We want a four-wheeled robot that carries meals and shopping along pavements, from a shop to the customer's door, with nobody walking beside it. It takes 30 kg and a box of 350 × 350 × 280 mm, does 6 km/h and works 4 hours on a charge. Our depot charges 36 V packs and plans for an average draw of 130 W per robot. Two people load it into a van, so aim for 45 kg empty. It must pass an 800 mm gap, stay under 850 mm long and turn round on a 1.1 m wide path. Keep the body below 900 mm so people can reach in, but drivers should see some part of it at 1.1 m or higher.

The streets have 150 mm kerbs and 15 % ramps, where it has to park safely. It's out in rain and in 35 °C heat. The cargo space opens itself for the customer and otherwise stays locked against a 400 N pull. When it shuts, the edge people reach over must not press a hand with more than 50 N. People will lean on the front of the body, so allow 600 N there. If it dies on a crossing, staff must be able to push it away for half an hour. They should also be able to change the battery in the street, which a passer-by must not.

We'll build about 100 a year. We're a small sheet-metal and machining workshop with two fitters, and we can't pay for hardened steel moulds at that number. It's a mid-priced machine: cost matters, but so does not having it stuck in the road.

---

**What the pavement asks**

I start with the weight, because it sets every load. My sum is 15.2 kg for four wheels with drives, 4.6 for suspension, 6 for the chassis, 4.2 for battery and drawer, 4.4 for electronics, 9.9 for the body and 5.1 for the lid with its drive. That is 49 kg, already over the 45 asked. With cargo it is 79 kg, or 194 N a wheel. For a hard landing I take three times that on one wheel, 581 N.

The kerb decides the wheels. An undriven 316 mm wheel against a 150 mm step needs a push of about 20 times its own load, since the contact lies only 8 mm below the axle. So two driven wheels with castors lose, and all four are driven. Car-type steering loses too: on a 450 mm wheelbase with 30° of lock the turning radius is 780 mm, too much for a 1.1 m path. I steer by running the two sides at different speeds. The corners of the tyres then sweep a circle of about 0.95 m.

Turning on the spot drags the tyres sideways. With a friction of 0.55 each wheel must push 0.55 × 194 × 450/508 = 94 N, or 15 N·m at the 158 mm radius. That is the continuous rating I need.

**Torque inside an 88 mm hub**

A gearless motor of this size gives roughly 8 N·m at 20 kPa of air-gap shear. I therefore put a 48 mm frameless motor behind a 40:1 planetary reducer. It is rated 0.45 N·m and peaks at 1.45; at 90 % efficiency the wheel gets 16 and 52 N·m. The reducer is rated for 25 and 64. At 105 rpm the robot does 6.2 km/h.

The reducer's small output bearing should not carry the wheel. The hub shell runs on two 60 × 78 × 10 bearings, with the wheel's mid-plane between them, and the cap takes torque from six pins that slide in bushes. A spring-applied brake of 0.2 N·m on the motor shaft gives 8 N·m at the wheel. Four hold 203 N, against 115 N on a 15 % ramp.

The drive's 25 mm stub sits in a socket of the suspension arm. The wheel's mid-plane is 62 mm beyond the arm's face, so a landing bends the stub with 36 N·m, or 24 MPa. Carrier, spindle, shell and cap are turned from 6061. The wheel is sand-cast A356, which needs only a pattern, with 2° of draft and a machined rim for a 57-203 pneumatic tyre.

**Keeping four wheels down**

Rigid axles would lift a wheel on uneven paving, so each corner has a milled lower arm, a fixed upper arm and a damper with a coil spring between them. The wheel acts at 153 mm from the pivot and the strut at 94, so the strut sees 1.64 times the wheel's load. The spring, 4.8 mm wire with 7.5 active coils, gives about 23 N/mm. The 30 kg sinks the body by some 9 mm, out of 52 mm of bump travel. The pivot shaft is 16 mm of 420 stainless. The 80 mm between wheel and arm centre puts 46 N·m into it on a landing, about 115 MPa.

**Chassis below, cargo above**

A folded 3 mm 5052 channel, 294 mm wide, fits between the arms and holds the battery and power electronics low. The body sits on its deck. Making the body in 1.5 mm aluminium would cost 4.1 kg/m²; 2.5 mm ASA weighs 2.7. So the tub and the lid are vacuum formed over cheap tools, with 1.5° and 3° of draft. The band of lamps and sensors between them has too many seats and undercuts for forming. I print it in PA12, in four segments that are bonded to the tub. The ABS liner has a floor of about 440 × 430 mm and stands on three PVC tubes, so the cargo's weight goes to the deck.

A person's lean should not pass through thin plastic. At the front a portal of folded 4 mm aluminium stands under the rim, with its feet on the body bolts. With all 600 N over one leg, which stands 26 mm beyond the deck's edge, the 62 × 4 mm foot sees 94 MPa against a yield of about 190. In 3 mm it would see 168, which leaves too little. At the back the hinge frame supports the rim.

**A lid that moves itself**

Two gooseneck arms turn on pins inside the body, which leaves no hinge to pry at. I allow 4 kg of lid, centred 0.32 m from the axis: 12.6 N·m. The actuator acts at 50 mm, so it must push 251 N of its rated 300. Its 97 mm of stroke opens the lid 80° in 5 s. While shutting, its current is limited to a pull of about 165 N. With the lid's weight that gives at most 32 N at the front edge, 688 mm out. A hollow sensing edge on the rim and a strip behind the hinge stop it sooner. The edge gives 8 mm after it switches. At the actuator's full 20 mm/s the lid's front would use that up in 0.03 s, so the lid shuts at 5 mm/s, in 19 s: its front then comes down at 69 mm/s and has 0.12 s to stop. If the end resistor of either edge can't be read, the lid doesn't shut.

A servo turns a steel claw over a striker. A 400 N pull at the lid's edge becomes 437 N at the striker, 1 mm from the claw's axis: 0.44 N·m, under the servo's rated 1. Without power, a cable from a knob behind the locked battery door turns the claw back.

**Power, leads and water**

The pack is 36 V, 17.5 Ah: 630 Wh, or 4.8 h at 130 W. It slides out on a drawer with a blind-mate plug and a key lock. A small reserve battery of 15 Wh lifts the four 4 W brakes through a key switch, for some 50 minutes after losses. Motors, reducers, brakes, bearings, dampers, actuator, servo, cameras and computer are bought.

One 7 mm lead leaves each hub through a sealing gland, follows the arm and plugs into a sealed socket in the chassis wall. Four leads rise to the body through a grommet that stands 20 mm above the tub's drained floor. A foam upstand on the rim keeps standing water out of the opening. A sealed fan in the tub's floor blows outside air past the depth cameras' heat sinks.

**Building and repairing it**

The fitters load the chassis with electrics and drawer, hang the corners, push in the finished drives, and fit wheels and deck. Tub, hinge frame, band, rim with latch, liner, lid and mast follow. A wheel comes off with five screws while its drive stays shut. A whole drive comes out with one pinch screw and one plug, once the ties on its lead are undone.

**Check against the brief**

What is missing for pushing the dead robot holds up its release.

- Payload and box: met. There is 312 mm between the liner's floor and the lid camera's housing. With all 30 kg on the middle tube the 2 mm deck sees about 93 MPa of its 190; a landing is to be tested.
- Speed: met, 6.2 km/h.
- Four hours on 36 V: met if the draw holds and the pack keeps 83 % of its capacity. The 130 W average is to be tested.
- 45 kg: missed by 4.4 kg. The 4.2 kg drawer comes out before the lift, which leaves 45.2 kg. The last 0.2 kg, and whatever a push handle adds, must be saved elsewhere, first in the two solid pivot shafts of 0.6 kg each.
- 800 mm gap: met, about 705 mm from the leaning beacon to the stop button. The hub caps stand 31 mm proud of the tyres and will scrape along low walls, so they need wear plates, which aren't in the model yet.
- 850 mm length: met, 766 over the tyres.
- 1.1 m path: met, 0.95 m. At a friction of 1 the turn asks 27 N·m, within the 52 peak; how warm the motors get is to be tested.
- Height: met. The lid's top is at 776 mm, the beacon's at 1,295.
- 150 mm kerbs: missed. With the laden mass centre about 0.42 m up and the front wheels on the kerb, that centre lies 125 mm ahead of the rear axle. The kerb's edge lies 158 mm ahead, so the front lifts. At 90 mm the balance is right, but the rear wheels may still slip on the edge, so that is to be tested. A wheelbase of about 500 mm would just cure the balance within the length, but turning would then ask 16.6 N·m, above the 16 rated. I keep 450, so 150 mm kerbs need a new running gear: will the buyer pay for it, or are dropped kerbs enough on all routes? Meanwhile the controller must stop the robot before any step higher than tests have passed, because it may tip back there.
- 15 % ramp: met. Climbing asks 4.5 N·m a wheel of the 16 rated, and the brakes hold 203 N against 115.
- Rain and 35 °C: to be tested.
- 400 N on the lid: to be tested. Claw, servo and portal hold by calculation with the pull at the middle of the front edge, at about 80 MPa in the claw and 95 in the portal's feet, but I haven't worked out the plastic skins or a pull at a corner. With the stop button pressed the servo is dead and friction alone holds the claw, so the test must cover that too.
- 50 N at the edge: met by calculation at the front, 32 N; the sides, where the lever is shorter, and what the moving lid's inertia adds are to be tested. Within 0.688 × 32 / 50 = 0.44 m of the axis the sides pass 50 N unless the sensing edge acts, which is why the lid shuts slowly, and not at all if an edge fails.
- 600 N lean: to be tested. The sum of 94 MPa has the load right over the leg; on the rim's front edge it sits further out and also bends the portal forward, so the test must load it there. Standing alone, one foot would see about 340 MPa, so I must first show that the rim holds the portal back, or add gussets to its feet.
- Pushing when dead: missed. The brakes stay lifted for some 50 minutes, but the push has to turn four 40:1 reducers backwards, and a 15 % ramp pulls with 115 N. That takes a handle with a spring-return switch that sets the brakes when let go, and the model has neither. Still to be worked out are the force of the push, to be measured with the brakes lifted, a firm mounting for the handle clear of the opening lid, and the switch's place in the brakes' circuit.
- Battery change: met, with a key. The pack is bolted to its door, so the whole drawer is swapped, and I supply each spare pack with its own tray, door and lock.
- Cost: not costed. It needs quotes for the bought parts and the two fitters' hours for 100 robots a year.

One more weak spot: a landing that squeezes the bump buffer fully leaves only about 3 mm between tyre and tub. Before release a stiffer buffer or higher wheel arches must widen that beyond what tyre and tub vary.

design.py (build123d, millimetres) builds the pieces and their assembly, and ends with product, the parts list, where each made piece names the folder of its shop programs. Its other words: bodies: what moves as one, the first standing still; joins: how the copies of a body hold; joints: a tree, each at 0 in the pose drawn; stops: copies that meet at the end of a range; loops: pins that close a linkage; couples: gears, screws, belts and cables; rolls: how it runs on the floor; springs: their two ends; cables: drawn only; order: each copy with the way it comes from, and how far; show: about six seconds of the product at work; along: threaded on before the wire is fixed; bends: pressed aside as the other moves; carries: the load of its use; yearly: how many are made in a year; spec: the ratings, loads, sizes and flows of such a product; drives: what moves each axis; tools: tool points with their payload; tolerances: datums, sizes and fits that matter, by piece. Part 1 of 5:

FILE: design.py
"""Four-wheeled pavement delivery robot. It drives toward +y; the lid hinges at the rear."""
import functools
import math

from build123d import *


# Running gear
TRACK, WHEELBASE = 508, 450
TYRE_D, TYRE_W, BEAD_STRETCH = 316, 56, 1
AXLE_Z = TYRE_D / 2
RIM_SEAT_D, RIM_FLANGE_D, RIM_W, RIM_FLANGE_T = 203, 214, 38, 4  # ETRTO 57-203
WELL_D, WELL_W, WELL_FLOOR, RIM_INNER_D, RIM_MOUTH_D, VALVE_HOLE = 191, 18, 11, 183, 195, 8.5  # with one side in the well, a bead passes the flange
SPOKES, SPOKE_W, SPOKE_T, WHEEL_RING_D, WHEEL_RING_T, CAST_DRAFT, CAST_FILLET = 5, 18, 9, 122, 10, 2, 3

# Chassis
THICK, THIN = 3, 2  # aluminium sheet
CHASSIS_W, CHASSIS_L, CHASSIS_Z, DECK_Z, DECK_W = 294, 504, 172, 358, 364
WALL_X, FLOOR_Z = CHASSIS_W / 2, CHASSIS_Z + THICK
BAR, BAR_Z, LOW_BAR_Z, BAR_PITCH, BAR_THREAD, COVER_THREAD = 20, 292, 190, 100, 15, 10
BAR_Y, BAR_L = (CHASSIS_L - BAR) / 2, CHASSIS_W - 2 * THICK
PANEL_GAP, PANEL_GASKET_T, PANEL_GASKET_W = 2, 3, 8  # door and cover stand off the chassis on foam
PANEL_Y, COVER_W, COVER_H = CHASSIS_L / 2 + PANEL_GAP, 301, 187.5
BARS = [(-BAR_Y, BAR_Z), (BAR_Y + PANEL_GAP, BAR_Z), (BAR_Y + PANEL_GAP, LOW_BAR_Z)]
BODY_BOLTS = [(x, y) for y in (-214, 0, 214) for x in (-166, 166)]
TRUNK_AT, TRUNK_D, TRUNK_UPSTAND = (0, -212), 28, 20
TRUNK_LEADS = {"24 V": (-6, 6, 5), "stop circuit": (6, 6, 6), "12 V": (-6, -6, 5), "uplink": (6, -6, 6)}  # x, y and diameter
DRAINS, DRAIN_D = [(x, y) for y in (-300, 300) for x in (-150, 150)], 8  # for what water gets past the rim
FAN_Y, FAN, FAN_THROAT, FAN_PITCH, FAN_HOLE, AIR_HOLE, AIR_HOLE_PITCH = 300, (60, 60, 30), 56, 50, 5, 10, 16  # air comes in through the front floor and leaves through the rear
OUTLET_Y, OUTLET_Z, OUTLET_BACK, OUTLET_THREAD, OUTLET_PLUG_L = 30, 240, 18, 20, 26  # the drives' sockets
PANEL_D, SWITCH_AT, CHARGE_AT, BRAKE_KEY_AT, VENT_AT = 22, (60, 252), (-60, 252), (0, 252), (0, 332)  # front cover

# Suspension
ARM_X, ARM_W, ARM_R, FORK_W = 174, 36, 15, 14
ARM_SLOPE, ARM_VALLEY = 28, 4
PIVOT_Y, PIVOT_Z, PIVOT_D, PIVOT_BUSH_D, PIVOT_PLAY, PIVOT_THREAD = 72, 200, 16, 18, 0.5, 17
BOSS_D, BOSS_SEAT_D, BOSS_BORE, BOSS_IN = 32, 22, PIVOT_D + 0.08, 6
BOSS_L = ARM_X - ARM_W / 2 - 1 - WALL_X
PIVOT_L = 2 * (ARM_X + ARM_W / 2 + 1 + PIVOT_PLAY)
SOCKET_D, SOCKET_BLOCK = 25, 42
STUB_FILLET, SOCKET_CHAMFER, PIVOT_CHAMFER = 2.5, 3, 0.5  # either mouth of the socket clears the root of the drive's stub
PINCH_UP, PINCH_SINK, PINCH_SINK_D, SLIT = 15, 8, 14, 2
PINCH_SHANK, PINCH_THREAD = 30, 50  # the thread begins past the socket and runs right through
UPPER_L, UPPER_FOOT, UPPER_SCREWS, UPPER_THREAD, FORK_DEPTH = 120, 14, (55, 105), 15, 22
STRUT_Y, STRUT_Z, STRUT_L, STRUT_LEAN, STRUT_BUMP, STRUT_DROOP = 220, 296, 150, 25, 30.4, 3.3
EYE_D, EYE_BORE, EYE_BOLT_HOLE, LUG_SLOT_L, LUG_SLOT_DOWN = 15, 10, 6.2, 32, 9
SLOT_DRAIN_D, SLOT_DRAIN_X = 6, 10  # rain and grit leave the strut's slot beside the eye
SPRING_TOP, SPRING_L, SPRING_D, SPRING_WIRE, SPRING_COILS, SPRING_FREE = 27, 85, 36, 4.8, 7.5, 90
SEAT_START, SEAT_END = 99, 117  # the thread for the lower plate, on the damper's rod
PLATE_THREAD, PLATE_T, PLATE_SPIGOT, BUFFER_L, REBOUND_L = 22, 4, 3, 6, 2.5
BUFFER_GIVE = 3.5  # the piston runs on this far while the bump buffer is squeezed
BUMP, DROOP = 19, 2  # degrees of the lower arm, from where the springs carry the empty robot
ARM_AXLE = Vector(WHEELBASE / 2 - PIVOT_Y, AXLE_Z - PIVOT_Z)
ARM_EYE = Vector(STRUT_Y - PIVOT_Y, STRUT_Z - PIVOT_Z) + Vector(0, -STRUT_L).rotate(Axis.Z, -STRUT_LEAN)

# Hub drive; stations run outward from the lower arm's face
HUB_X, HUB_D, HUB_END = ARM_X + ARM_W / 2, 88, 117
DOME_D, DOME_FOOT_D, DOME_CONE, DOME_END = 84, 48, 12, 27
STUB_L, NOTCH_W, NOTCH_Y = 34, 10, PINCH_UP - 4.1
CAVITY_D, CAVITY_Z, LEAD_Z, LEAD_D = 46, 6, 16.5, 7
GLAND_D, GLAND_PITCH, GLAND_SEAT, GLAND_THREAD, GLAND_TAPPED, GLAND_H = 12, 1.5, 37.5, 8, 10.5, 22
SPINDLE_Z, SPINDLE_END, SPINDLE_FLANGE_D, SPINDLE_PCD, SPINDLE_SEAT, SPINDLE_SINK_D = 24, 75, 70, 58, 12, 8
WEB_Z, WEB_HOLE, MOTOR_ROOM_Z, PHASE_PCD, PHASE_HOLE, PHASE_PLUG, PHASE_PITCH = 36, 13.5, 43, 41, 3, (13.6, 20, 5.4), 4
CARRIER_THREAD, REDUCER_THREAD, ENCODER_THREAD = 9, 8, 8
HUB_BEARING, HUB_BEARING_Z, OUTER_SPACER, INNER_SPACER, SPACER_L = (60, 78, 10), 39, (72, 77.9), (60.1, 64), 15.8  # 6812
ROTOR_BEARING = (8, 16, 5)  # 688
SPINDLE_PLAY, JOURNAL_PRESS, BORE_PRESS = 0.02, 0.006, 0.04  # g6, k5 and P7 seats: the standing rings slide, and the turning ones are tight
STATOR_D, ROTOR_D, ROTOR_BORE, STACK_Z, STACK_L = 48, 28, 12, 49, 20
SHAFT_Z, SHAFT_END, SHAFT_D, SHAFT_FLAT, SHAFT_FLATS = 18.5, 86, 6, 2.5, (34, 74)
BRAKE_Z, BRAKE_PCD = 21, 28
ENCODER_D, ENCODER_Z, ENCODER_PILOT, ENCODER_EAR_T, ENCODER_SOCKET, ENCODER_MAGNET_L = 19, 13, 1, 2, (13, 13, 5.5), 2.5
BRAKE_CLIP_Z, BRAKE_GROOVE_D, BRAKE_GROOVE_W = 20.1, 5, 0.8  # DIN 6799
RATIO, REDUCER_D, REDUCER_END, REDUCER_PCD, OUTPUT_Z, OUTPUT_D, OUTPUT_PCD = 40, 70, 107, 54, 112, 44, 32
OUTPUT_BEARING, OUTPUT_BEARING_Z, OUTPUT_ROOM_D = (40, 47, 4), 99, 46  # inside the reducer
DRIVE_PINS, DRIVE_PIN_IN, DRIVE_BUSH, OUTPUT_FLOAT, CAP_BOSS_D, CAP_BOSS_END = 6, 8, (6.1, 8, 6), 1, 46, 121  # the cap floats on the reducer's pins
CARRIER_DOWEL, REDUCER_DOWEL, OUTPUT_DOWEL, SHELL_DOWEL = (5, 12), (3, 12), (6, 14), (4, 10)  # diameter and length
DOWEL_PRESS, DOWEL_PLAY, DOWEL_PAIR_PLAY, DOWEL_POSITION, DOWEL_DEPTH, DOWEL_SLOT = 0.02, 0.03, 0.1, 0.02, 6, 6
SHELL_Z, SEAL_SEAT_Z, FLANGE_D, FLANGE_T, CAP_FLANGE_T, CAP_BORE, WHEEL_BORE, WHEEL_PCD = 28, 34, 118, 10, 5, 74, 94, 106
RING_GROOVE_Z, RING_GROOVE_W, RING_GROOVE_D = 69, 2.15, 85.6
FACE_RING_D, FACE_RING_DEPTH, RING_CORD, HUB_STEP_BAND = 50, 1.15, 1.5, 0.05
TYRE_Z = TRACK / 2 - HUB_X
WHEEL_OUT = TYRE_Z + RIM_W / 2
WHEEL_IN = WHEEL_OUT - WHEEL_RING_T
CAP_Z, CAP_FLOOR = WHEEL_IN - CAP_FLANGE_T, OUTPUT_Z + OUTPUT_FLOAT

# Battery drawer
DOOR_H, DOOR_R, LOCK_Z, LOCK_D = 114, 6, 262, 19
DOOR_INNER = [(x, z) for x in (-56, 56) for z in (201, 257)]
DOOR_OUTER = [(x, z) for x in (-123, 123) for z in (216, 248)]
DOOR_BOLT, DOOR_BOLT_HEAD, DOOR_BOLT_NECK, DOOR_BOLT_HOLE = (4, 12), (9, 2.2), 2.5, 4.3  # square necks, and nuts inside
TRAY_W, TRAY_L, TRAY_Z, TRAY_LIP_X, TRAY_LIP_Z, TRAY_TAB_X = 216, 162, 178, 128, 271, 134
RAIL_W, RAIL_H, RAIL_L, RAIL_Y, RAIL_PITCH, RAIL_GROOVE, RAIL_GROOVE_DEPTH, RAIL_THREAD = 28, 18, 150, -169, 110, 2.5, 12.5, 11
RAIL_MOUTH, RAIL_MOUTH_ANGLE, LIP_TAPER = 10.5, 60, (7, 16)  # lead-ins
CAM_W, CAM_RAMP, CAM_RAMP_ANGLE = 24, 2.5, 17
BATTERY_W, BATTERY_L, BATTERY_H, BATTERY_FOOT, PLUG, PLUG_Z = 208, 130, 96, (24, 76), (40, 14, 16), 243
DATA_PITCH, DATA_D = 7, 2  # the pack's CAN pair
CONTACT_PITCH, CONTACT_D, CONTACT_BACK, CONTACT_IN, PLUG_SPARE, FUNNEL, FLOAT_D, FLOAT_FLANGE = 24, 5, 12, 8, 2, 2.5, 12, 2
BULKHEAD_Y, BULKHEAD_W, BULKHEAD_TOP, BULKHEAD_FOOT, BULKHEAD_PITCH = -58, 90, 262, 32, 50

# Electrics in the chassis: the middle of each unit and its screws from there
COMPUTER_AT, COMPUTER_SCREWS = (-68, 152), [(x, y) for x in (-55, 55) for y in (-50, 50)]
CONVERTER_12_AT, CONVERTER_24_AT, CONVERTER_SCREWS = (35, 152), (102, 152), [(0, -45), (0, 45)]
CONTACTOR_AT, FUSE_AT, CHARGE_FUSE_AT, IMU_AT, SMALL_SCREWS = (106, 0), (-104, 22), (-131, 22), (-108, -36), [(0, -14), (0, 14)]
CHARGE_DIODE_AT, RESERVE_AT, RESERVE_SCREWS = (-68, -41), (92, -43), [(-25, 0), (25, 0)]
CONTROLLER_Y, CONTROLLER_Z, CONTROLLER_PITCH, CONTROLLER_PLUG_X = 48, 315, 64, 120
BOARD_T, STANDOFF_L = 1.6, 10
POWER_AT, POWER_BOARD = (0, 19), (160, 76)
POWER_PLUGS = {"battery": (-58, 0), "contactor": (58, 0), "rear left": (-37.5, -29), "rear right": (37.5, -29), "front left": (-12.5, -29), "front right": (12.5, -29),
               "pack": (-58, -29), "reserve": (58, -29), "pilot": (-60, 31), "12 V": (-46, 30), "24 V": (-26, 30), "computer": (13, 31), "trunk": (30.5, 31), "coil": (47, 31), "key": (58.5, 31)}

# Tub and band; the outline is two end arcs, two side arcs and four corners
BODY_W, BODY_L, END_R, SIDE_R, CORNER_R = 612, 716, 900, 4000, 95
TUB_Z, BAND_Z, RIM_Z, RIM_T = DECK_Z + THIN, 625, 699, 6
TUB_WALL, TUB_DRAFT, TUB_EDGE_R = 2.5, 1.5, 14
TUNNEL_X, TUNNEL_H, TUNNEL_RAMP, TUNNEL_R = 195, 17, 26, 22
BAND_WALL, BAND_LEDGE, BAND_TONGUE, BAND_SPLIT, SEAM, GLUE = 3.5, 16, 18, 240, 0.3, 0.1
BAND_SEAM, TONGUE_GAP = 1.5, 0.5  # filled with polyurethane
RIM_TOP, TUB_FLOOR = RIM_Z + RIM_T, TUB_Z + TUB_WALL
RIM_SCREW_IN, RIM_BOSS_D, RIM_BOSS_L, PROP_AZIMUTH = 15, 10, 16, 58.5
UPSTAND, UPSTAND_OUT, COLLAR_W = 10, 2.5, 4  # dams round the rim's openings
LAMP_X, LAMP_Z, LED_COLUMNS, LED_ROWS, LED_PITCH, LED_D = 144, 681, 8, 2, 10.5, 6
LENS, LENS_SEAT, LAMP_BOARD, LAMP_SEAT, LAMP_PITCH, LAMP_PLUG_X = (86, 22, 3), 6, (108, 24), 13, 100, 36
SEAT_DEPTH, EAR_PITCH, LENS_D, CAMERA_DEPTH = 10, 32, 14, 12  # cameras, lidar and sonars
CAMERA_X, CAMERA_Z, SIDE_CAMERA_Y, SIDE_CAMERA_Z, SIDE_HOUSING = -72, 672, 150, 662, (52, 44, 18)
SONAR_D, SONAR_Z, SONAR_AZIMUTH, SONAR_POD = 16, 650, 60, (76, 36, 5)
POD, POD_FOOT_Z, POD_AZIMUTH, POD_TILT, WINDOW = (98, 33, 28), 634, 45, 20, (95, 30, 2)
DEPTH_CAMERA, DEPTH_PITCH, DEPTH_PLUG_X = (90, 25, 25), 45, 36
SINK_L, SINK_KNEE, SINK_SCREWS = 150, 4, [(x, y) for x in (-44.5, 44.5) for y in (-12.5, 12.5)]
LIDAR_X, LIDAR_Z, LIDAR_NOSE = 64, 682, (24, 13)
STOP_Y, SPEAKER_Y, FITTING_Z, FITTING_SEAT, SPEAKER_D = -120, 0, 660, 5, 40

# Mast
MAST_Z, MAST_OUT, MAST_LEAN, MAST_D, MAST_BORE = 658, 38, 2, 8, 5
BARREL_D, BARREL_L, MAST_PITCH, SLEEVE_L = 40, 46, 26, 130
SLEEVE_D, SLEEVE_Z, SPIGOT_D, SPIGOT_Z = (15.2, 11.2), 22, 10, 7  # the sleeve is a spring in a rubber boot
MAST_FOOT, MAST_L, BEACON_Z, BEACON_D, BEACON_CONE, BEACON_LENS, BEACON_CAP = 93, 490, 564, 26, 30, 34, 9
PENNANT_Z, PENNANT_H, PENNANT_FLY, PENNANT_TIP, PENNANT_WRAP, CLOTH = 416, 146, 108, 36, 300, 0.5
BEACON_TUBE_D, BEACON_WALL = 25, 2
BEACON_SPIGOT = BEACON_TUBE_D - 2 * BEACON_WALL - 2 * GLUE

# Liner
LINER_W, LINER_L, LINER_Y, LINER_R, LINER_Z, LINER_WALL, LINER_DRAFT, LINER_EDGE_R = 480, 470, 30, 55, 382.5, 2.1, 3, 30
LIP_Z, LIP_W, LIP_LEAN, LIP_FOOT, LIP_R, LINER_FLOAT = 724.2, 15, 20, 30, 4, 0.8
BEARER, BEARER_L, BEARER_WALL, BEARER_R, BEARERS_X = (40, 20), 340, 2, 3, (-130, 0, 130)

# Lid
LID_Z, LID_OVERHANG, LID_WALL, LID_DRAFT = 708, 8, 2.6, 3
SHOULDER_Z, SHOULDER_R, LID_TOP = 745, 8, 776
INNER_Z, INNER_TOP, INNER_WALL, INNER_R, GASKET_T, GASKET_W = 716, 734, 2.8, 6, 10, 10
LID_FRAME_T, LID_FRAME_W, LID_FRAME_ROOT, TAPE = 8, 18, 36, (230, 12, 1)
BOND_T, LID_PAD, LID_PADS = 1, (10, 12), [(-158, -300), (158, -300), (0, 315)]  # between the skins
EDGE, EDGE_IN, EDGE_WALL, EDGE_END_Y, EDGE_AZIMUTH, EDGE_HOLE = (10, 18), 0.5, 1.5, -318, 40, 5  # the sensing edge on the rim
STRIP_T, STRIP_H, STRIP_PROUD, STRIP_END_Y, STRIP_LEAD_X = 4, 8, 1, -322, 120  # the one behind the hinge
LID_FRAME_Z = INNER_TOP + TAPE[2]
LID_CAMERA_Y, LID_CAMERA_Z, LID_CAMERA_TILT, LID_LEAD_Y, LID_LEAD_HOLE = -135, 704, 35, -163, 16

# Lid hinge and drive; u runs forward and v up from the hinge axis
HINGE_X, HINGE_Y, HINGE_Z, HINGE_T, LID_OPEN = 155, -322, 651, 10, 80  # the open lid's rear edge stays 27 from the body
NECK_R, NECK_W, NECK_FROM, HUB_R, HEAD_W, HEAD_U, HEAD_V, HEAD_PITCH = 76, 16, -55, 10, 46, 48, (62, 83), 30
LUG_L, LUG_PITCH = 68, 54
PIN_D, PIN_BUSH_D, PIN_BASE_D, PIN_THREAD, ELBOW_PIN_D = 10, 12, 20, 9, 8
PIN_GROOVE_D, PIN_GROOVE_W = 8, 1.05  # DIN 6799
ACTUATOR_Y, ACTUATOR_Z = -300, 390
FRAME_Y, FRAME_W, FRAME_TOP, FRAME_FOOT_Y, FRAME_FOOT_X, FRAME_TAB_W, FRAME_TAB_Y = -236, 364, 690, -198, 136, 140, -268
FRAME_SLOT_X, FRAME_SLOT_Z, FRAME_SLOT = 135, 545, (190, 34)
FRAME_NUTS, RIM_SLEEVE_D = [(x, -255) for x in (-50, 50)], 6
ELBOW = Vector(NECK_R, 0).rotate(Axis.Z, NECK_FROM)
LID_STOP_D, LID_STOP_L, LID_STOP_THREAD, LID_STOP_LEVER, CHEEK_TOP = 16, 27, 15, 54, 697
LID_STOP = Vector(HINGE_Y, HINGE_Z) + Vector(LID_STOP_LEVER, (NECK_W + LID_STOP_D) / 2).rotate(Axis.Z, NECK_FROM + LID_OPEN)
HINGE_PLAY, TIE_W, TIE_T = 0.5, 20, 6
TIE = Vector(0, ACTUATOR_Y - HINGE_Y, ACTUATOR_Z - HINGE_Z)
PIN_BASE_L = FRAME_W / 2 - THICK - TIE_T - HINGE_X - HINGE_T / 2 - 1 - HINGE_PLAY
HINGE_SLOT, HINGE_SEAL, HINGE_SEAL_T, LID_LEAD_D = (24, 50), (36, 62), 3, 3
LUG_X, LUG_Z, LID_LEAD_X = HINGE_X + (HINGE_T + BAR) / 2, LID_FRAME_Z - BAR / 2, HINGE_X - HINGE_T / 2 - 2

# Electrics on the hinge frame, as x and z
SAFETY_AT, SAFETY_BOARD = (0, 500), (160, 100)
SAFETY_PLUGS = {"supply": (-58, -41), "trunk": (-36, -41), "lid switch": (-16, -41), "stop": (0, -41), "servo": (18, -41), "actuator": (42, -41), "edge": (55.5, -41), "hinge": (65.5, -41),
                "tail right": (-62, 42), "head right": (-50, 42), "beacon": (-38, 42), "sonar right": (-22, 42), "front sonar right": (-6, 42),
                "front sonar left": (12, 42), "sonar left": (28, 42), "fan": (38, 42), "head left": (48, 42), "tail left": (60, 42)}
ROOF_W, ROOF_T, ROOF_Z, ROOF_TOP, ROOF_Y, ROOF_LIP, DRIP_X, DRIP = 220, 1, 560, 630, -200, 7, 92, 14
SWITCHER_AT, SWITCHER, MODEM_AT, MODEM, UNIT_PITCH = (-70, 620), (130, 50, 24), (58, 620), (80, 56, 22), 60
ANTENNA_AT = (20, -305)

# Latch
LATCH_Y, LATCH_Z, LATCH_W, LATCH_PITCH, LATCH_OPEN = 306, 649, 40, 56, 45
BEAM_T, BEAM_Y, BEAM_L, BEAM_W, BEAM_H, BEAM_END_H = 4, 276, 526, 40, 72, 20
LATCH_TOP = RIM_Z - BEAM_T
LEG_X, LEG_FOOT_Y = (124, 186), 202
CLAW_T, CLAW_REACH, STRIKER_T, STRIKER_W, STRIKER_SLOT = 4, 26, 4, 28, 10
STRIKER_Y, STRIKER_Z, STRIKER_BAR, STRIKER_FOOT, STRIKER_PITCH = 307, 671, 12, 24, 16
SERVO, SERVO_EARS, SERVO_SHAFT_D, SERVO_FLAT = (20, 40, 38), (14, -34), 6, 1.5
LID_SWITCH_Y, MAGNET_X, MAGNET_Z, MAGNET_D = 302, -8, 677, 4
TAIL_R, LEDGE_V, LEDGE_T, SHEATH_D = 20, -40, 10, 5
TAIL = Vector(-TAIL_R, 0).rotate(Axis.Z, -LATCH_OPEN / 2)
RELEASE_AT, RELEASE_D, RELEASE_ROOM, RELEASE_TOP, RELEASE_PULL = (100, -212), 12, 26, 28, round(2 * TAIL.Y, 1)

PITCH = {2.5: 0.45, 3: 0.5, 4: 0.7, 5: 0.8, 6: 1, 8: 1.25}
CLEAR = {2.5: 2.9, 3: 3.4, 4: 4.5, 5: 5.5, 6: 6.6, 8: 9}
CLINCH = {4: (5.4, 7.9, 2), 6: (8.7, 11, 4)}  # hole, body and height of self-clinching nuts
STANDOFF_D = 4.2
UP = (Align.CENTER, Align.CENTER, Align.MIN)
DOWN = (Align.CENTER, Align.CENTER, Align.MAX)
CUT = Mode.SUBTRACT


def slope(degrees):
    return math.tan(math.radians(degrees))


def outline(*points):
    """A face through the points. A third number rounds that corner; a negative one chamfers it."""
    corners = []
    for before, point, after in zip(points[-1:] + points[:-1], points, points[1:] + points[:1]):
        here, size = Vector(*point[:2]), point[2] if len(point) > 2 else 0
        back, on = ((Vector(*other[:2]) - here).normalized() for other in (before, after))
        half = math.radians(back.get_angle(on)) / 2
        run = size / math.tan(half) if size > 0 else -size
        middle = here + (back + on).normalized() * (size / math.sin(half) - size) if size > 0 else None
        corners.append((here + back * run, middle, here + on * run))
    edges = []
    for (start, middle, end), (following, _, _) in zip(corners, corners[1:] + corners[:1]):
        if (end - start).length > 1e-6:
            edges.append(Edge.make_line(start, end) if middle is None else Edge.make_three_point_arc(start, middle, end))
        if (following - end).length > 1e-6:
            edges.append(Edge.make_line(end, following))
    face = Face(Wire(edges))
    return face if face.normal_at().Z > 0 else -face


def rounded(width, height, radius, z=0):
    """A rectangle with round corners, at that height."""
    x, y = width / 2, height / 2
    return outline((x, y, radius), (-x, y, radius), (-x, -y, radius), (x, -y, radius)).translate((0, 0, z))


def half_section(*points):
    """The half section of a round piece, from (diameter, z) points."""
    return Plane.XZ * outline(*[(point[0] / 2, *point[1:]) for point in points])


def folded(thickness, *points):
    """The section of a sheet whose middle runs through the points, bent square at one thickness of radius."""
    line = [Vector(*point) for point in points]
    ways = [(b - a).normalized() for a, b in zip(line, line[1:])]
    sides = [[], []]
    for here, a, b in zip(line, ways[:1] + ways, ways + ways[-1:]):
        turn = round(a.cross(b).Z)
        left = (a + b).rotate(Axis.Z, 90) * (thickness / 2 if turn else thickness / 4)
        for side, sign in zip(sides, (1, -1)):
            corner = here + left * sign
            side.append((corner.X, corner.Y, abs(turn) * thickness * (1 if turn == sign else 2)))
    return outline(*sides[0], *reversed(sides[1]))


def ring(bore, outside, z0, z1, edge=0):
    """A plain ring or disc between two heights, with chamfered edges."""
    inner = -edge if bore else 0
    with BuildPart() as part:
        revolve(half_section((bore, z0, inner), (outside, z0, -edge), (outside, z1, -edge), (bore, z1, inner)), Axis.Z)
    return part.part


def tapped(d, depth):
    """A blind tapped hole below z = 0, drilled three pitches deeper than its thread."""
    core, floor = round(d - PITCH[d], 1), -depth - 3 * PITCH[d]
    with BuildPart() as hole:
        revolve(half_section((0, 0), (d, 0), (d, -depth), (core, -depth), (core, floor), (0, floor - 0.3 * core)), Axis.Z)
    return hole.part


def reamed(d, depth):
    """A blind reamed hole below z = 0, drilled a little deeper."""
    core, floor = round(d) - 0.2, -depth - 1
    with BuildPart() as hole:
        revolve(half_section((0, 0), (d, 0), (d, -depth), (core, -depth), (core, floor), (0, floor - 0.3 * core)), Axis.Z)
    return hole.part


def d_section(d, flat):
    """A round section with one flat, toward +y."""
    with BuildSketch() as section:
        Circle(d / 2)
        with Locations((0, flat)):
            Rectangle(d, d, align=(Align.CENTER, Align.MIN), mode=CUT)
    return section.sketch


def circle_of(pcd, count, start=0):
    return [(p.X, p.Y) for p in (Vector(pcd / 2, 0).rotate(Axis.Z, start + 360 * k / count) for k in range(count))]


def around(centre, offsets):
    return [(centre[0] + x, centre[1] + y) for x, y in offsets]


def pair(pitch):
    return [(-pitch / 2, 0), (pitch / 2, 0)]


def board_holes(size):
    return [(i * (size[0] / 2 - 5), j * (size[1] / 2 - 5)) for i in (-1, 1) for j in (-1, 1)]


def facing(origin, way):
    """A place whose z points along way."""
    way = Vector(way)
    return Plane(origin, x_dir=(1, 0, 0) if abs(way.Z) > 0.99 else Vector(0, 0, 1).cross(way), z_dir=way).location


FLOOR_SCREWS = [*around(COMPUTER_AT, COMPUTER_SCREWS), *around(CONVERTER_12_AT, CONVERTER_SCREWS), *around(CONVERTER_24_AT, CONVERTER_SCREWS),
                *around(CONTACTOR_AT, SMALL_SCREWS), *around(FUSE_AT, SMALL_SCREWS), *around(CHARGE_FUSE_AT, SMALL_SCREWS), *around(IMU_AT, SMALL_SCREWS),
                *around(CHARGE_DIODE_AT, SMALL_SCREWS), *around(RESERVE_AT, RESERVE_SCREWS)]
BULKHEAD_NUTS = around((0, BULKHEAD_Y + BULKHEAD_FOOT - 11), pair(BULKHEAD_PITCH))
BAR_HOLES = (-BAR_PITCH, 0, BAR_PITCH)
RAIL_SCREWS = around((RAIL_Y, TRAY_LIP_Z), pair(RAIL_PITCH))
CONTROLLER_SCREWS = [point for y in (-CONTROLLER_Y, CONTROLLER_Y) for point in around((y, CONTROLLER_Z), pair(CONTROLLER_PITCH))]
UNIT_SCREWS = around(SWITCHER_AT, pair(UNIT_PITCH)) + around(MODEM_AT, pair(UNIT_PITCH))
STRIKER_SCREWS = around((0, STRIKER_Y + 12), pair(STRIKER_PITCH))
LUG_SCREWS = [(x, HINGE_Y + HEAD_U + u) for x in (-LUG_X, LUG_X) for u, _ in pair(LUG_PITCH)]
REDUCER_SCREWS = [point for k, point in enumerate(circle_of(REDUCER_PCD, 8)) if k % 4]
PHASES, ENCODER_SCREWS, DRIVE_PINS_AT = circle_of(PHASE_PCD, 12)[8:11], circle_of(BRAKE_PCD, 2, 45), circle_of(OUTPUT_PCD, DRIVE_PINS)
FAN_SCREWS = [(x, y) for x, _ in pair(FAN_PITCH) for y, _ in pair(FAN_PITCH)]
AIR_HOLES = [(k * AIR_HOLE_PITCH, y - FAN_Y) for y, _ in pair(AIR_HOLE_PITCH) for k in range(-4, 5)]
CARRIER_DOWEL_AT, SHELL_DOWEL_AT = (SPINDLE_PCD / 2, 0), (0, -WHEEL_PCD / 2)
LEDS = [((i - (LED_COLUMNS - 1) / 2) * LED_PITCH, (j - (LED_ROWS - 1) / 2) * LED_PITCH) for i in range(LED_COLUMNS) for j in range(LED_ROWS)]


# ---------------------------------------------------------------- chassis

def make_chassis():
    with BuildPart() as chassis:
        half = [(WALL_X - THICK / 2, CHASSIS_Z + THICK / 2), (WALL_X - THICK / 2, DECK_Z - THICK / 2), (DECK_W / 2, DECK_Z - THICK / 2)]
        extrude(Plane.XZ * folded(THICK, *[(-x, z) for x, z in reversed(half)], *half), CHASSIS_L / 2, both=True)
        with BuildSketch(Plane.YZ):
            with Locations((-PIVOT_Y, PIVOT_Z), (PIVOT_Y, PIVOT_Z)):
                Circle(BOSS_SEAT_D / 2)
            with Locations((-OUTLET_Y, OUTLET_Z), (OUTLET_Y, OUTLET_Z)):
                Circle(PANEL_D / 2 + 0.15)
            with Locations(*BARS):
                Circle(CLEAR[6] / 2)
            with Locations(*[(end * (STRUT_Y - along), STRUT_Z) for end in (-1, 1) for along in UPPER_SCREWS]):
                Circle(CLEAR[8] / 2)
            with Locations(*RAIL_SCREWS, *CONTROLLER_SCREWS):
                Circle(CLEAR[4] / 2)
        extrude(amount=WALL_X + 1, both=True, mode=CUT)
        with BuildSketch(Plane.XY.offset(CHASSIS_Z)):
            with Locations(*FLOOR_SCREWS, *BULKHEAD_NUTS):
                Circle(CLEAR[4] / 2)
            with Locations(*around(POWER_AT, board_holes(POWER_BOARD))):
                Circle(STANDOFF_D / 2)
        extrude(amount=THICK, mode=CUT)
        with BuildSketch(Plane.XY.offset(DECK_Z)):
            with Locations(*BODY_BOLTS):
                Circle(CLINCH[6][0] / 2)
        extrude(amount=-THICK, mode=CUT)
    return chassis.part


def make_deck():
    with BuildPart() as deck:
        with BuildSketch():
            RectangleRounded(DECK_W, CHASSIS_L, 5)
            with Locations(*BODY_BOLTS):
                Circle(CLEAR[6] / 2, mode=CUT)
            with Locations(TRUNK_AT):
                Circle(TRUNK_D / 2, mode=CUT)
            with Locations(RELEASE_AT):
                Circle(RELEASE_D / 2 + 0.15, mode=CUT)
        extrude(amount=THIN)
    return deck.part


def make_cross_bar():
    with BuildPart() as bar:
        Box(BAR_L, BAR, BAR)
        with Locations(*[facing((side * BAR_L / 2, 0, 0), (side, 0, 0)) for side in (-1, 1)]):
            add(tapped(6, BAR_THREAD), mode=CUT)
        with Locations(*[(x, 0, BAR / 2) for x in BAR_HOLES]):
            add(tapped(4, COVER_THREAD), mode=CUT)
    return bar.part


def make_end_panel():
    """Closes the chassis above the battery door, and stands on the rear cross bar."""
    with BuildPart() as panel:
        wall = (THIN - BAR) / 2
        extrude(Plane.YZ * folded(THIN, (wall, DECK_Z - BAR_Z - BAR / 2 - 0.5), (wall, THIN / 2), (BAR / 2, THIN / 2)), BAR_L / 2 - 0.5, both=True)
        with Locations(*[(x, 0, THIN) for x in BAR_HOLES]):
            Hole(CLEAR[4] / 2, THIN)
    return panel.part


def make_front_cover():
    with BuildPart() as cover:
        with BuildSketch():
            with Locations((0, CHASSIS_Z + COVER_H / 2)):
                RectangleRounded(COVER_W, COVER_H, 3)
            with Locations(*[(x, z) for x in BAR_HOLES for z in (LOW_BAR_Z, BAR_Z)]):
                Circle(CLEAR[4] / 2, mode=CUT)
            with Locations(SWITCH_AT, CHARGE_AT, BRAKE_KEY_AT):
                Circle(PANEL_D / 2 + 0.15, mode=CUT)
            with Locations(VENT_AT):
                Circle(12.3 / 2, mode=CUT)
        extrude(amount=THIN)
    return cover.part


def panel_gasket(width, height, radius, opening):
    """Soft semi-closed EPDM foam of 4 kPa, drawn free; the chassis's edges press it by a third."""
    with BuildPart() as gasket:
        with BuildSketch():
            with Locations((0, CHASSIS_Z + height / 2)):
                RectangleRounded(width, height, radius)
                RectangleRounded(opening, height - 2 * PANEL_GASKET_W, 2, mode=CUT)
        extrude(amount=-PANEL_GASKET_T)
    return gasket.part


def make_cover_gasket():
    return panel_gasket(COVER_W, COVER_H, 3, BAR_L + 1)


def make_door_gasket():
    return panel_gasket(CHASSIS_W, DOOR_H, DOOR_R, CHASSIS_W - 2 * PANEL_GASKET_W)


def make_bulkhead():
    with BuildPart() as bulkhead:
        wall, foot = BULKHEAD_Y + THICK / 2, FLOOR_Z + THICK / 2
        extrude(Plane.YZ * folded(THICK, (wall, BULKHEAD_TOP), (wall, foot), (BULKHEAD_Y + BULKHEAD_FOOT, foot)), BULKHEAD_W / 2, both=True)
        with Locations(*[(x, y, FLOOR_Z + THICK) for x, y in BULKHEAD_NUTS]):
            Hole(CLINCH[4][0] / 2, THICK)
        with Locations(*[facing((x, BULKHEAD_Y + THICK, PLUG_Z), (0, 1, 0)) for x, _ in pair(BULKHEAD_PITCH)]):
            Hole(FLOAT_D / 2, THICK)
    return bulkhead.part


# ---------------------------------------------------------------- battery drawer

def make_battery_door():
    with BuildPart() as door:
        with BuildSketch():
            with Locations((0, CHASSIS_Z + DOOR_H / 2)):
                RectangleRounded(CHASSIS_W, DOOR_H, DOOR_R)
            with Locations(*DOOR_INNER, *DOOR_OUTER):
                Rectangle(DOOR_BOLT_HOLE, DOOR_BOLT_HOLE, mode=CUT)
            with Locations((0, LOCK_Z)):
                add(lock_section(0.3), mode=CUT)
        extrude(amount=THICK)
    return door.part


def make_battery_tray():
    wall, back = (TRAY_W - THIN) / 2, -PANEL_Y
    low, high = DOOR_OUTER[0][1] - 10, DOOR_OUTER[1][1] + 10
    with BuildPart() as tray:
        half = [(wall, TRAY_Z + THIN / 2), (wall, TRAY_LIP_Z), (TRAY_LIP_X, TRAY_LIP_Z)]
        extrude(Plane.XZ.offset(-back - TRAY_L) * folded(THIN, *[(-x, z) for x, z in reversed(half)], *half), TRAY_L - 2 * THIN)
        for side in (-1, 1):
            tab = folded(THIN, (side * wall, back + 10), (side * wall, back + THIN / 2), (side * TRAY_TAB_X, back + THIN / 2))
            extrude(Plane.XY.offset(low) * tab, high - low)
            x, y = side * TRAY_LIP_X, back + TRAY_L
            extrude(Plane.XY.offset(TRAY_LIP_Z) * outline((x, y), (x - side * LIP_TAPER[0], y), (x, y - LIP_TAPER[1])), THIN, both=True, mode=CUT)
        with Locations(*[facing((x, back, z), (0, -1, 0)) for x, z in DOOR_OUTER]):
            Hole(CLEAR[4] / 2, THIN)
    return tray.part


RAIL_MOUTH_DEPTH = RAIL_MOUTH / 2 / slope(RAIL_MOUTH_ANGLE / 2)


def make_drawer_rail():
    """Its z points inward from the chassis wall."""
    with BuildPart() as rail:
        Box(RAIL_L, RAIL_H, RAIL_W, align=UP)
        with Locations((0, 0, RAIL_W)):
            Box(RAIL_L, RAIL_GROOVE, RAIL_GROOVE_DEPTH, align=DOWN, mode=CUT)
        for x in (-RAIL_L / 2, RAIL_L / 2):
            extrude(outline((x, RAIL_MOUTH / 2), (x, -RAIL_MOUTH / 2), (x - math.copysign(RAIL_MOUTH_DEPTH, x), 0)), RAIL_W, mode=CUT)
        with Locations(*[facing((x, 0, 0), (0, 0, -1)) for x, _ in pair(RAIL_PITCH)]):
            add(tapped(4, RAIL_THREAD), mode=CUT)
    return rail.part


def make_battery():
    """The strap across the middle of its top carries the drawer. Two angle feet take the door's bolts."""
    back, front, top = -PANEL_Y, TRAY_L - PANEL_Y, TRAY_Z + THIN + BATTERY_H
    with BuildPart() as battery:
        with Locations((0, front - BATTERY_L / 2, TRAY_Z + THIN)):
            Box(BATTERY_W, BATTERY_L, BATTERY_H, align=UP)
        fillet(battery.edges(), 4)
        strap = [(80, top), (55, top + 4.5), (-55, top + 4.5), (-80, top), (-68, top), (-55, top + 2.5), (55, top + 2.5), (68, top)]
        extrude(Plane.XZ.offset(BATTERY_L / 2 - front) * outline(*strap), 12.5, both=True)
        toe, heel, middle = DOOR_INNER[2][0] - 8, DOOR_INNER[2][0] - 8 + BATTERY_FOOT[0], (DOOR_INNER[0][1] + DOOR_INNER[1][1]) / 2
        for side in (-1, 1):
            foot = folded(THICK, (side * toe, back + THICK / 2), (side * heel, back + THICK / 2), (side * heel, front - BATTERY_L))
            extrude(Plane.XY.offset(middle) * foot, BATTERY_FOOT[1] / 2, both=True)
        with Locations(*[facing((x, back, z), (0, -1, 0)) for x, z in DOOR_INNER]):
            Hole(CLEAR[4] / 2, THICK)
        with Locations((0, front + PLUG[1] / 2, PLUG_Z)):
            Box(*PLUG)
        chamfer(battery.edges().group_by(Axis.Y)[-1], 1)
        for pitch, d in ((CONTACT_PITCH, CONTACT_D), (DATA_PITCH, DATA_D)):
            with Locations(*[facing((x, front + PLUG[1], PLUG_Z), (0, 1, 0)) for x, _ in pair(pitch)]):
                Hole(d / 2, CONTACT_IN + PLUG_SPARE)
    return battery.part


SOCKET_DEPTH, SOCKET_H = BULKHEAD_Y - (TRAY_L - PANEL_Y) - 4, PLUG[2] + 10


def make_socket_contact(d):
    """A pin for the battery's plug, and a post for its lead."""
    with BuildPart() as contact:
        add(ring(0, d, CONTACT_BACK - 3, SOCKET_DEPTH - PLUG[1] + 4 + CONTACT_IN, d / 6))
        with Locations((0, 0, CONTACT_BACK)):
            Box(d + 1, SOCKET_H / 2 + 3, 4, align=(Align.CENTER, Align.MIN, Align.CENTER))
    return contact.part


def make_battery_socket():
    depth = SOCKET_DEPTH
    with BuildPart() as socket:
        with BuildSketch():
            RectangleRounded(BULKHEAD_PITCH + 12, SOCKET_H, 3)
        extrude(amount=depth)
        with Locations((0, 0, depth)):
            Box(PLUG[0] + 0.4, PLUG[2] + 0.4, PLUG[1] - 4 + PLUG_SPARE, align=DOWN, mode=CUT)
        chamfer(socket.faces().sort_by(Axis.Z)[-1].inner_wires()[0].edges(), FUNNEL)
        with Locations(*pair(BULKHEAD_PITCH)):
            Cylinder(2, 10, align=UP, mode=CUT)
        for pitch, d in ((CONTACT_PITCH, CONTACT_D), (DATA_PITCH, DATA_D)):
            with Locations(*pair(pitch)):
                add(make_socket_contact(d), mode=CUT)
    return socket.part


def make_socket_bush():
    """Lets the socket float 1.5 each way; a bonded sleeve takes the screw's clamp."""
    with BuildPart() as bush:
        revolve(half_section((4.2, 0), (FLOAT_D, 0), (FLOAT_D, THICK), (FLOAT_D + 3, THICK), (FLOAT_D + 3, THICK + FLOAT_FLANGE, -0.5), (4.2, THICK + FLOAT_FLANGE)), Axis.Z)
    return bush.part


def lock_section(play):
    """The double-D of a 19 mm cam lock."""
    with BuildSketch() as section:
        Circle((LOCK_D + play) / 2)
        Rectangle(16 + play, 2 * LOCK_D, mode=Mode.INTERSECT)
    return section.sketch


CAM_Z = -THICK - PANEL_GAP - BAR - 0.2


def make_lock_housing():
    with BuildPart() as housing:
        add(ring(0, 23, 0, 2.5, 0.8))
        extrude(lock_section(0), CAM_Z + 1)
        Hole(6.55)
    return housing.part


def make_lock_barrel():
    with BuildPart() as barrel:
        add(ring(0, 13, CAM_Z, 2.5))
        with Locations((0, 0, CAM_Z)):
            Box(7, 7, THICK - 0.2, align=DOWN)
        with Locations((0, 0, 2.5)):
            Box(1.6, 8, 10, align=DOWN, mode=CUT)
        with Locations((0, 0, CAM_Z - THICK)):
            Cylinder(2, 9, align=UP, mode=CUT)
    return barrel.part


def make_lock_cam():
    """Its leading edge is a ramp, which draws the door on to its gasket."""
    edge, run = CAM_W / 2, CAM_RAMP / slope(CAM_RAMP_ANGLE)
    with BuildPart() as cam:
        with BuildSketch():
            with Locations((0, 11)):
                SlotOverall(46, CAM_W, rotation=90)
            Rectangle(7.2, 7.2, mode=CUT)
        extrude(amount=THICK)
        extrude(Plane.XZ * outline((edge + run / 10, THICK - 1.1 * CAM_RAMP), (edge + run / 10, THICK), (edge - run, THICK)), 2 * CAM_W, both=True, mode=CUT)
    return cam.part


# ---------------------------------------------------------------- suspension

def make_pivot_shaft():
    with BuildPart() as shaft:
        add(ring(0, PIVOT_D, -PIVOT_L / 2, PIVOT_L / 2))
        with Locations(*[facing((0, 0, end * PIVOT_L / 2), (0, 0, end)) for end in (-1, 1)]):
            add(tapped(8, PIVOT_THREAD), mode=CUT)
    return shaft.part


BOSS_SCREW = facing((0, -BOSS_D / 2, BOSS_L / 2), (0, -1, 0))


def make_pivot_boss():
    bore, seat = BOSS_BORE, BOSS_SEAT_D + 0.06
    with BuildPart() as boss:
        revolve(half_section((bore, -BOSS_IN, -0.5), (seat, -BOSS_IN, -0.5), (seat, 0), (BOSS_D, 0, -0.3), (BOSS_D, BOSS_L, -0.5), (bore, BOSS_L, -0.5)), Axis.Z)
        with Locations(BOSS_SCREW):
            Hole(2, BOSS_D / 2)
    return boss.part


def lower_arm_outline():
    """From the pivot, with x toward the wheel and y up."""
    along = Vector(1, 0).rotate(Axis.Z, -ARM_SLOPE)
    across = along.rotate(Axis.Z, 90)
    nose, top, bottom = ARM_AXLE.X + SOCKET_BLOCK / 2, ARM_AXLE.Y + PINCH_UP + PINCH_SINK_D / 2 + 2, ARM_AXLE.Y - SOCKET_BLOCK / 2
    knee, valley = (Axis(across * ARM_R * side, along).intersect(Axis((0, y, 0), (1, 0, 0))) for side, y in ((-1, bottom), (1, ARM_EYE.Y - ARM_VALLEY)))
    corners = [((across - along) * ARM_R, ARM_R), ((-across - along) * ARM_R, ARM_R), (knee, 40), (Vector(nose, bottom), 3),
               (Vector(nose, top), 3), (Vector(ARM_AXLE.X - 16, top), 6), (valley, 10)]
    return outline(*[(point.X, point.Y, radius) for point, radius in corners])


def lower_arm_window():
    with BuildSketch() as window:
        SlotCenterToCenter(32, 16)
    return Rot(0, 0, -ARM_SLOPE) * Pos(42, 0) * window.sketch


def lower_arm_slot():
    return Plane(ARM_EYE - Vector(0, LUG_SLOT_DOWN), x_dir=(1, 0, 0), z_dir=(0, 1, 0)) * rounded(LUG_SLOT_L, FORK_W, 5.5)


PINCH_AT = ARM_AXLE + Vector(SOCKET_BLOCK / 2, PINCH_UP)
SLOT_DRAIN_AT = ARM_EYE + Vector(SLOT_DRAIN_X, -LUG_SLOT_DOWN)


def make_lower_arm():
    with BuildPart() as arm:
        extrude(lower_arm_outline(), ARM_W / 2, both=True)
        extrude(lower_arm_window(), ARM_W / 2, both=True, mode=CUT)
        for centre, d, mouth in ((Vector(), PIVOT_BUSH_D, PIVOT_CHAMFER), (ARM_AXLE, SOCKET_D, SOCKET_CHAMFER)):
            with Locations(facing(centre + Vector(0, 0, ARM_W / 2), (0, 0, 1)), facing(centre - Vector(0, 0, ARM_W / 2), (0, 0, -1))):
                CounterSinkHole(d / 2, d / 2 + mouth, ARM_W, 90)
        with Locations(ARM_EYE):
            Hole(EYE_BOLT_HOLE / 2)
        extrude(lower_arm_slot(), SOCKET_BLOCK, mode=CUT)
        with Locations(facing(SLOT_DRAIN_AT, (0, 1, 0))):
            Hole(SLOT_DRAIN_D / 2)
        with Locations(ARM_AXLE):
            Box(SLIT, SOCKET_BLOCK, ARM_W, align=(Align.CENTER, Align.MIN, Align.CENTER), mode=CUT)
        with Locations(Plane(PINCH_AT, z_dir=(1, 0, 0))):
            CounterBoreHole(CLEAR[8] / 2, PINCH_SINK_D / 2, PINCH_SINK, PINCH_SHANK)
            add(tapped(8, PINCH_THREAD), mode=CUT)
    return arm.part


def upper_arm_outline():
    """From the strut's upper eye on the chassis wall, with y outward."""
    width, fork = HUB_X - WALL_X, ARM_X - WALL_X
    return outline((-BAR / 2, 0), (UPPER_L, 0), (UPPER_L, UPPER_FOOT, 5), (80, UPPER_FOOT, 20), (34, width, 10), (-BAR / 2, width, 3), (-BAR / 2, fork + FORK_W / 2, -0.5),
                   (FORK_DEPTH, fork + FORK_W / 2, 5.5), (FORK_DEPTH, fork - FORK_W / 2, 5.5), (-BAR / 2, fork - FORK_W / 2, -0.5))


def make_upper_arm():
    with BuildPart() as arm:
        extrude(upper_arm_outline(), BAR / 2, both=True)
        with Locations(facing((0, 0, 0), (0, -1, 0))):
            Hole(3)
        with Locations(facing((0, HUB_X - WALL_X, 0), (0, 1, 0))):
            Hole(EYE_BOLT_HOLE / 2, HUB_X - ARM_X)
        with Locations(facing((UPPER_SCREWS[0], 0, 0), (0, -1, 0))):
            add(tapped(8, UPPER_THREAD), mode=CUT)
        with Locations(facing((UPPER_SCREWS[1], 0, 0), (0, -1, 0))):
            Hole(4)
    return arm.part


SPRING_FOOT = SPRING_TOP + SPRING_L
BUFFER_Z = SEAT_START - BUFFER_L
DAMPER_END = BUFFER_Z - STRUT_BUMP
GUIDE_Z = DAMPER_END - 2.5
PISTON_Z = GUIDE_Z - STRUT_DROOP - REBOUND_L


def damper_eye(z, neck_to):
    with BuildPart() as eye:
        with Locations(facing((0, 0, z), (1, 0, 0))):
            Cylinder(EYE_D / 2, FORK_W - 0.4)
        add(ring(0, 12, *sorted((z, neck_to))))
        with Locations(facing((0, 0, z), (1, 0, 0))):
            Hole(EYE_BORE / 2)
    return eye.part


def make_damper_body():
    """Its z runs from the upper eye to the lower."""
    with BuildPart() as damper:
        add(damper_eye(0, 20))
        add(ring(0, PLATE_THREAD, 16.5, 36, 0.5))
        add(ring(0, 20, 35, DAMPER_END, 0.5))
        add(ring(0, 15.1, PISTON_Z - 2.5 - STRUT_BUMP - BUFFER_GIVE, GUIDE_Z), mode=CUT)
        add(ring(0, 8.1, GUIDE_Z, DAMPER_END), mode=CUT)
    return damper.part

def make_damper_rod():
    with BuildPart() as rod:
        add(damper_eye(STRUT_L, SEAT_END))
        add(ring(0, PLATE_THREAD, BUFFER_Z + BUFFER_L, SEAT_END, 0.5))
        add(ring(0, 8, PISTON_Z, BUFFER_Z + BUFFER_L))
        add(ring(0, 15, PISTON_Z - 2.5, PISTON_Z))
    return rod.part


def make_buffer():
    return ring(8, 18, BUFFER_Z, BUFFER_Z + BUFFER_L, 1)


def make_rebound_buffer():
    return ring(8, 14, PISTON_Z, PISTON_Z + REBOUND_L, 0.5)


def make_spring():
    return ring(SPRING_D - 2 * SPRING_WIRE, SPRING_D, 0, SPRING_L)


def make_spring_plate():
    spigot = SPRING_D - 2 * SPRING_WIRE - 0.5
    with BuildPart() as plate:
        revolve(half_section((PLATE_THREAD, -PLATE_T), (SPRING_D, -PLATE_T, -0.5), (SPRING_D, 0, -0.3), (spigot, 0), (spigot, PLATE_SPIGOT, -0.5), (PLATE_THREAD, PLATE_SPIGOT)), Axis.Z)
    return plate.part


def make_eye_sleeve():
    with BuildPart() as sleeve:
        revolve(half_section((EYE_BOLT_HOLE, -FORK_W / 2), (EYE_BORE - 0.06, -FORK_W / 2, -0.3), (EYE_BORE - 0.06, FORK_W / 2, -0.3), (EYE_BOLT_HOLE, FORK_W / 2)), Axis.Z)
    return sleeve.part


def make_flanged_bush(bore, outside, length, flange):
    with BuildPart() as bush:
        revolve(half_section((bore + 0.08, -length), (outside + 0.04, -length, -0.3), (outside + 0.04, 0), (flange, 0), (flange, 1), (bore + 0.08, 1, -0.5)), Axis.Z)
    return bush.part


# ---------------------------------------------------------------- hub drive and wheel

GLAND = facing((0, GLAND_SEAT, LEAD_Z), (0, 1, 0))


def dowel_slot():
    """Points at the axis, so that the dowel only clocks the carrier and the register centres it."""
    with BuildSketch(Plane.XY.offset(SPINDLE_Z)) as slot:
        with Locations(CARRIER_DOWEL_AT):
            SlotOverall(DOWEL_SLOT, CARRIER_DOWEL[0] + DOWEL_PLAY)
    return slot.sketch


def make_hub_carrier():
    """The fixed inner dome, with the room for the drive's plugs. The socket's pinch screw lies in the notch of its stub."""
    stub = SOCKET_D - 0.03
    with BuildPart() as carrier:
        revolve(half_section((0, -STUB_L), (stub, -STUB_L, -1), (stub, 0, STUB_FILLET), (DOME_FOOT_D, 0), (DOME_D, DOME_CONE, 4), (DOME_D, DOME_END, -0.5),
                             (SPINDLE_FLANGE_D + 0.04, DOME_END, -0.5), (SPINDLE_FLANGE_D + 0.04, SPINDLE_Z), (FACE_RING_D, SPINDLE_Z), (FACE_RING_D, SPINDLE_Z - FACE_RING_DEPTH),
                             (CAVITY_D, SPINDLE_Z - FACE_RING_DEPTH), (CAVITY_D, CAVITY_Z), (0, CAVITY_Z)), Axis.Z)
        with Locations((0, NOTCH_Y, -ARM_W / 2)):
            Box(SOCKET_D, 5, NOTCH_W, align=(Align.CENTER, Align.MIN, Align.CENTER), mode=CUT)
        with Locations(*[facing((x, y, 0), (0, 0, -1)) for x, y in circle_of(SPINDLE_PCD, 4, 45)]):
            CounterBoreHole(CLEAR[4] / 2, SPINDLE_SINK_D / 2, SPINDLE_SEAT)
        extrude(dowel_slot(), -DOWEL_DEPTH - 0.5, mode=CUT)
        with Locations(GLAND):
            Box(DOME_D, DOME_D, GLAND_H, align=UP, mode=CUT)
            CounterBoreHole((GLAND_D - GLAND_PITCH) / 2, GLAND_D / 2, GLAND_TAPPED, GLAND_SEAT - 10)
    return carrier.part


def make_hub_spindle():
    """Holds the motor inside and carries the hub's bearings outside."""
    seat, small, shoulder = HUB_BEARING[0] - SPINDLE_PLAY, ROTOR_BEARING[1] + 0.03, HUB_BEARING_Z - 1
    pocket = MOTOR_ROOM_Z - ROTOR_BEARING[2]
    with BuildPart() as spindle:
        revolve(half_section((CAVITY_D, SPINDLE_Z, -0.5), (SPINDLE_FLANGE_D, SPINDLE_Z, -0.5), (SPINDLE_FLANGE_D, shoulder, -1), (seat + 4, shoulder), (seat + 4, HUB_BEARING_Z),
                             (seat, HUB_BEARING_Z), (seat, SPINDLE_END, -0.5), (STATOR_D + 0.05, SPINDLE_END, -0.5), (STATOR_D + 0.05, STACK_Z), (STATOR_D - 2, STACK_Z),
                             (STATOR_D - 2, MOTOR_ROOM_Z), (small, MOTOR_ROOM_Z, -0.3), (small, pocket), (WEB_HOLE, pocket), (WEB_HOLE, WEB_Z), (CAVITY_D, WEB_Z)), Axis.Z)
        with Locations(*[facing((x, y, SPINDLE_Z), (0, 0, -1)) for x, y in circle_of(SPINDLE_PCD, 4, 45)]):
            add(tapped(4, CARRIER_THREAD), mode=CUT)
        with Locations(facing((*CARRIER_DOWEL_AT, SPINDLE_Z), (0, 0, -1))):
            add(reamed(CARRIER_DOWEL[0] - DOWEL_PRESS, DOWEL_DEPTH), mode=CUT)
        with Locations(*[(x, y, SPINDLE_END) for x, y in REDUCER_SCREWS]):
            add(tapped(3, REDUCER_THREAD), mode=CUT)
        with Locations(*[(x, y, SPINDLE_END) for x, y in pair(REDUCER_PCD)]):
            add(reamed(REDUCER_DOWEL[0] - DOWEL_PRESS, DOWEL_DEPTH), mode=CUT)
        with Locations(*[(x, y, MOTOR_ROOM_Z) for x, y in pair(BRAKE_PCD)]):
            Hole(1.5, MOTOR_ROOM_Z - WEB_Z)
        with Locations(*[(x, y, MOTOR_ROOM_Z) for x, y in PHASES]):
            Hole(PHASE_HOLE / 2, MOTOR_ROOM_Z - WEB_Z)
    return spindle.part


def make_hub_shell():
    bore, spigot, end, groove_end = HUB_BEARING[1] - BORE_PRESS, HUB_D - 0.05, SPINDLE_END - 0.5, RING_GROOVE_Z + RING_GROOVE_W
    with BuildPart() as shell:
        revolve(half_section((bore, SHELL_Z, -0.5), (HUB_D, SHELL_Z, -1), (HUB_D, CAP_Z - FLANGE_T, 1), (FLANGE_D, CAP_Z - FLANGE_T, -0.5), (FLANGE_D, CAP_Z, -0.5), (spigot, CAP_Z),
                             (spigot, RING_GROOVE_Z), (RING_GROOVE_D, RING_GROOVE_Z), (RING_GROOVE_D, groove_end), (spigot, groove_end), (spigot, end, -0.5),
                             (bore, end, -0.5), (bore, HUB_BEARING_Z), (bore - 5, HUB_BEARING_Z), (bore - 5, SEAL_SEAT_Z), (bore, SEAL_SEAT_Z)), Axis.Z)
        with Locations(*circle_of(WHEEL_PCD, SPOKES, 90)):
            Hole(2.5)
        with Locations(*pair(WHEEL_PCD)):
            Hole(CLEAR[3] / 2)
        with Locations((*SHELL_DOWEL_AT, CAP_Z)):
            add(reamed(SHELL_DOWEL[0] - DOWEL_PRESS, DOWEL_DEPTH), mode=CUT)
    return shell.part


def make_hub_cap():
    """Takes the reducer's torque to the wheel, which sits on its flange and comes off with the drive shut.
    The reducer's pins slide in its bushes, so the hub's two bearings alone locate it and take the thrust."""
    seat = WHEEL_BORE - 0.05
    with BuildPart() as cap:
        revolve(half_section((CAP_BORE, SPINDLE_END, -0.3), (HUB_D, SPINDLE_END), (HUB_D, CAP_Z, -1), (FLANGE_D, CAP_Z, -0.5), (FLANGE_D, WHEEL_IN, -0.5), (seat, WHEEL_IN), (seat, WHEEL_OUT, -1),
                             (HUB_D, WHEEL_OUT, 1), (HUB_D, HUB_END, 6), (CAP_BOSS_D, HUB_END, 1), (CAP_BOSS_D, CAP_BOSS_END, 2), (0, CAP_BOSS_END), (0, CAP_FLOOR), (CAP_BORE, CAP_FLOOR, 2)), Axis.Z)
        with Locations(*circle_of(WHEEL_PCD, SPOKES, 90)):
            Hole(CLEAR[5] / 2)
        with Locations(*pair(WHEEL_PCD)):
            Hole(1.5)
        with Locations(*[facing((x, y, CAP_FLOOR), (0, 0, -1)) for x, y in DRIVE_PINS_AT]):
            CounterBoreHole(DRIVE_BUSH[1] / 2 - 0.1, DRIVE_BUSH[1] / 2, DRIVE_BUSH[2], DRIVE_BUSH[2] + 0.5)
        with Locations(SHELL_DOWEL_AT):
            Hole(SHELL_DOWEL[0] / 2 + 0.1)
    return cap.part


def make_bearing_spacer():
    return ring(*OUTER_SPACER, 0, SPACER_L, 0.3)


def make_inner_spacer():
    return ring(*INNER_SPACER, 0, SPACER_L, 0.3)


def make_rotor_shaft():
    end, journal, seat = SHAFT_D - 0.03, ROTOR_BEARING[0] + JOURNAL_PRESS, ROTOR_BORE - 0.04
    collar, last = STACK_Z - 1, STACK_Z + STACK_L + 1
    with BuildPart() as shaft:
        revolve(half_section((0, SHAFT_Z), (end, SHAFT_Z, -0.3), (end, BRAKE_CLIP_Z), (BRAKE_GROOVE_D, BRAKE_CLIP_Z), (BRAKE_GROOVE_D, BRAKE_CLIP_Z + BRAKE_GROOVE_W), (end, BRAKE_CLIP_Z + BRAKE_GROOVE_W),
                             (end, WEB_Z), (journal, WEB_Z, -0.3), (journal, MOTOR_ROOM_Z), (10, MOTOR_ROOM_Z), (10, collar - 3), (15, collar - 3, -0.3),
                             (15, collar, -0.3), (seat, collar), (seat, last, -0.5), (end, last), (end, SHAFT_END, -0.3), (0, SHAFT_END)), Axis.Z)
        for z0, z1 in ((SHAFT_Z, SHAFT_FLATS[0]), (SHAFT_FLATS[1], SHAFT_END)):
            with Locations((0, SHAFT_FLAT, z0)):
                Box(SHAFT_D, 1, z1 - z0, align=(Align.CENTER, Align.MIN, Align.MIN), mode=CUT)
    return shaft.part
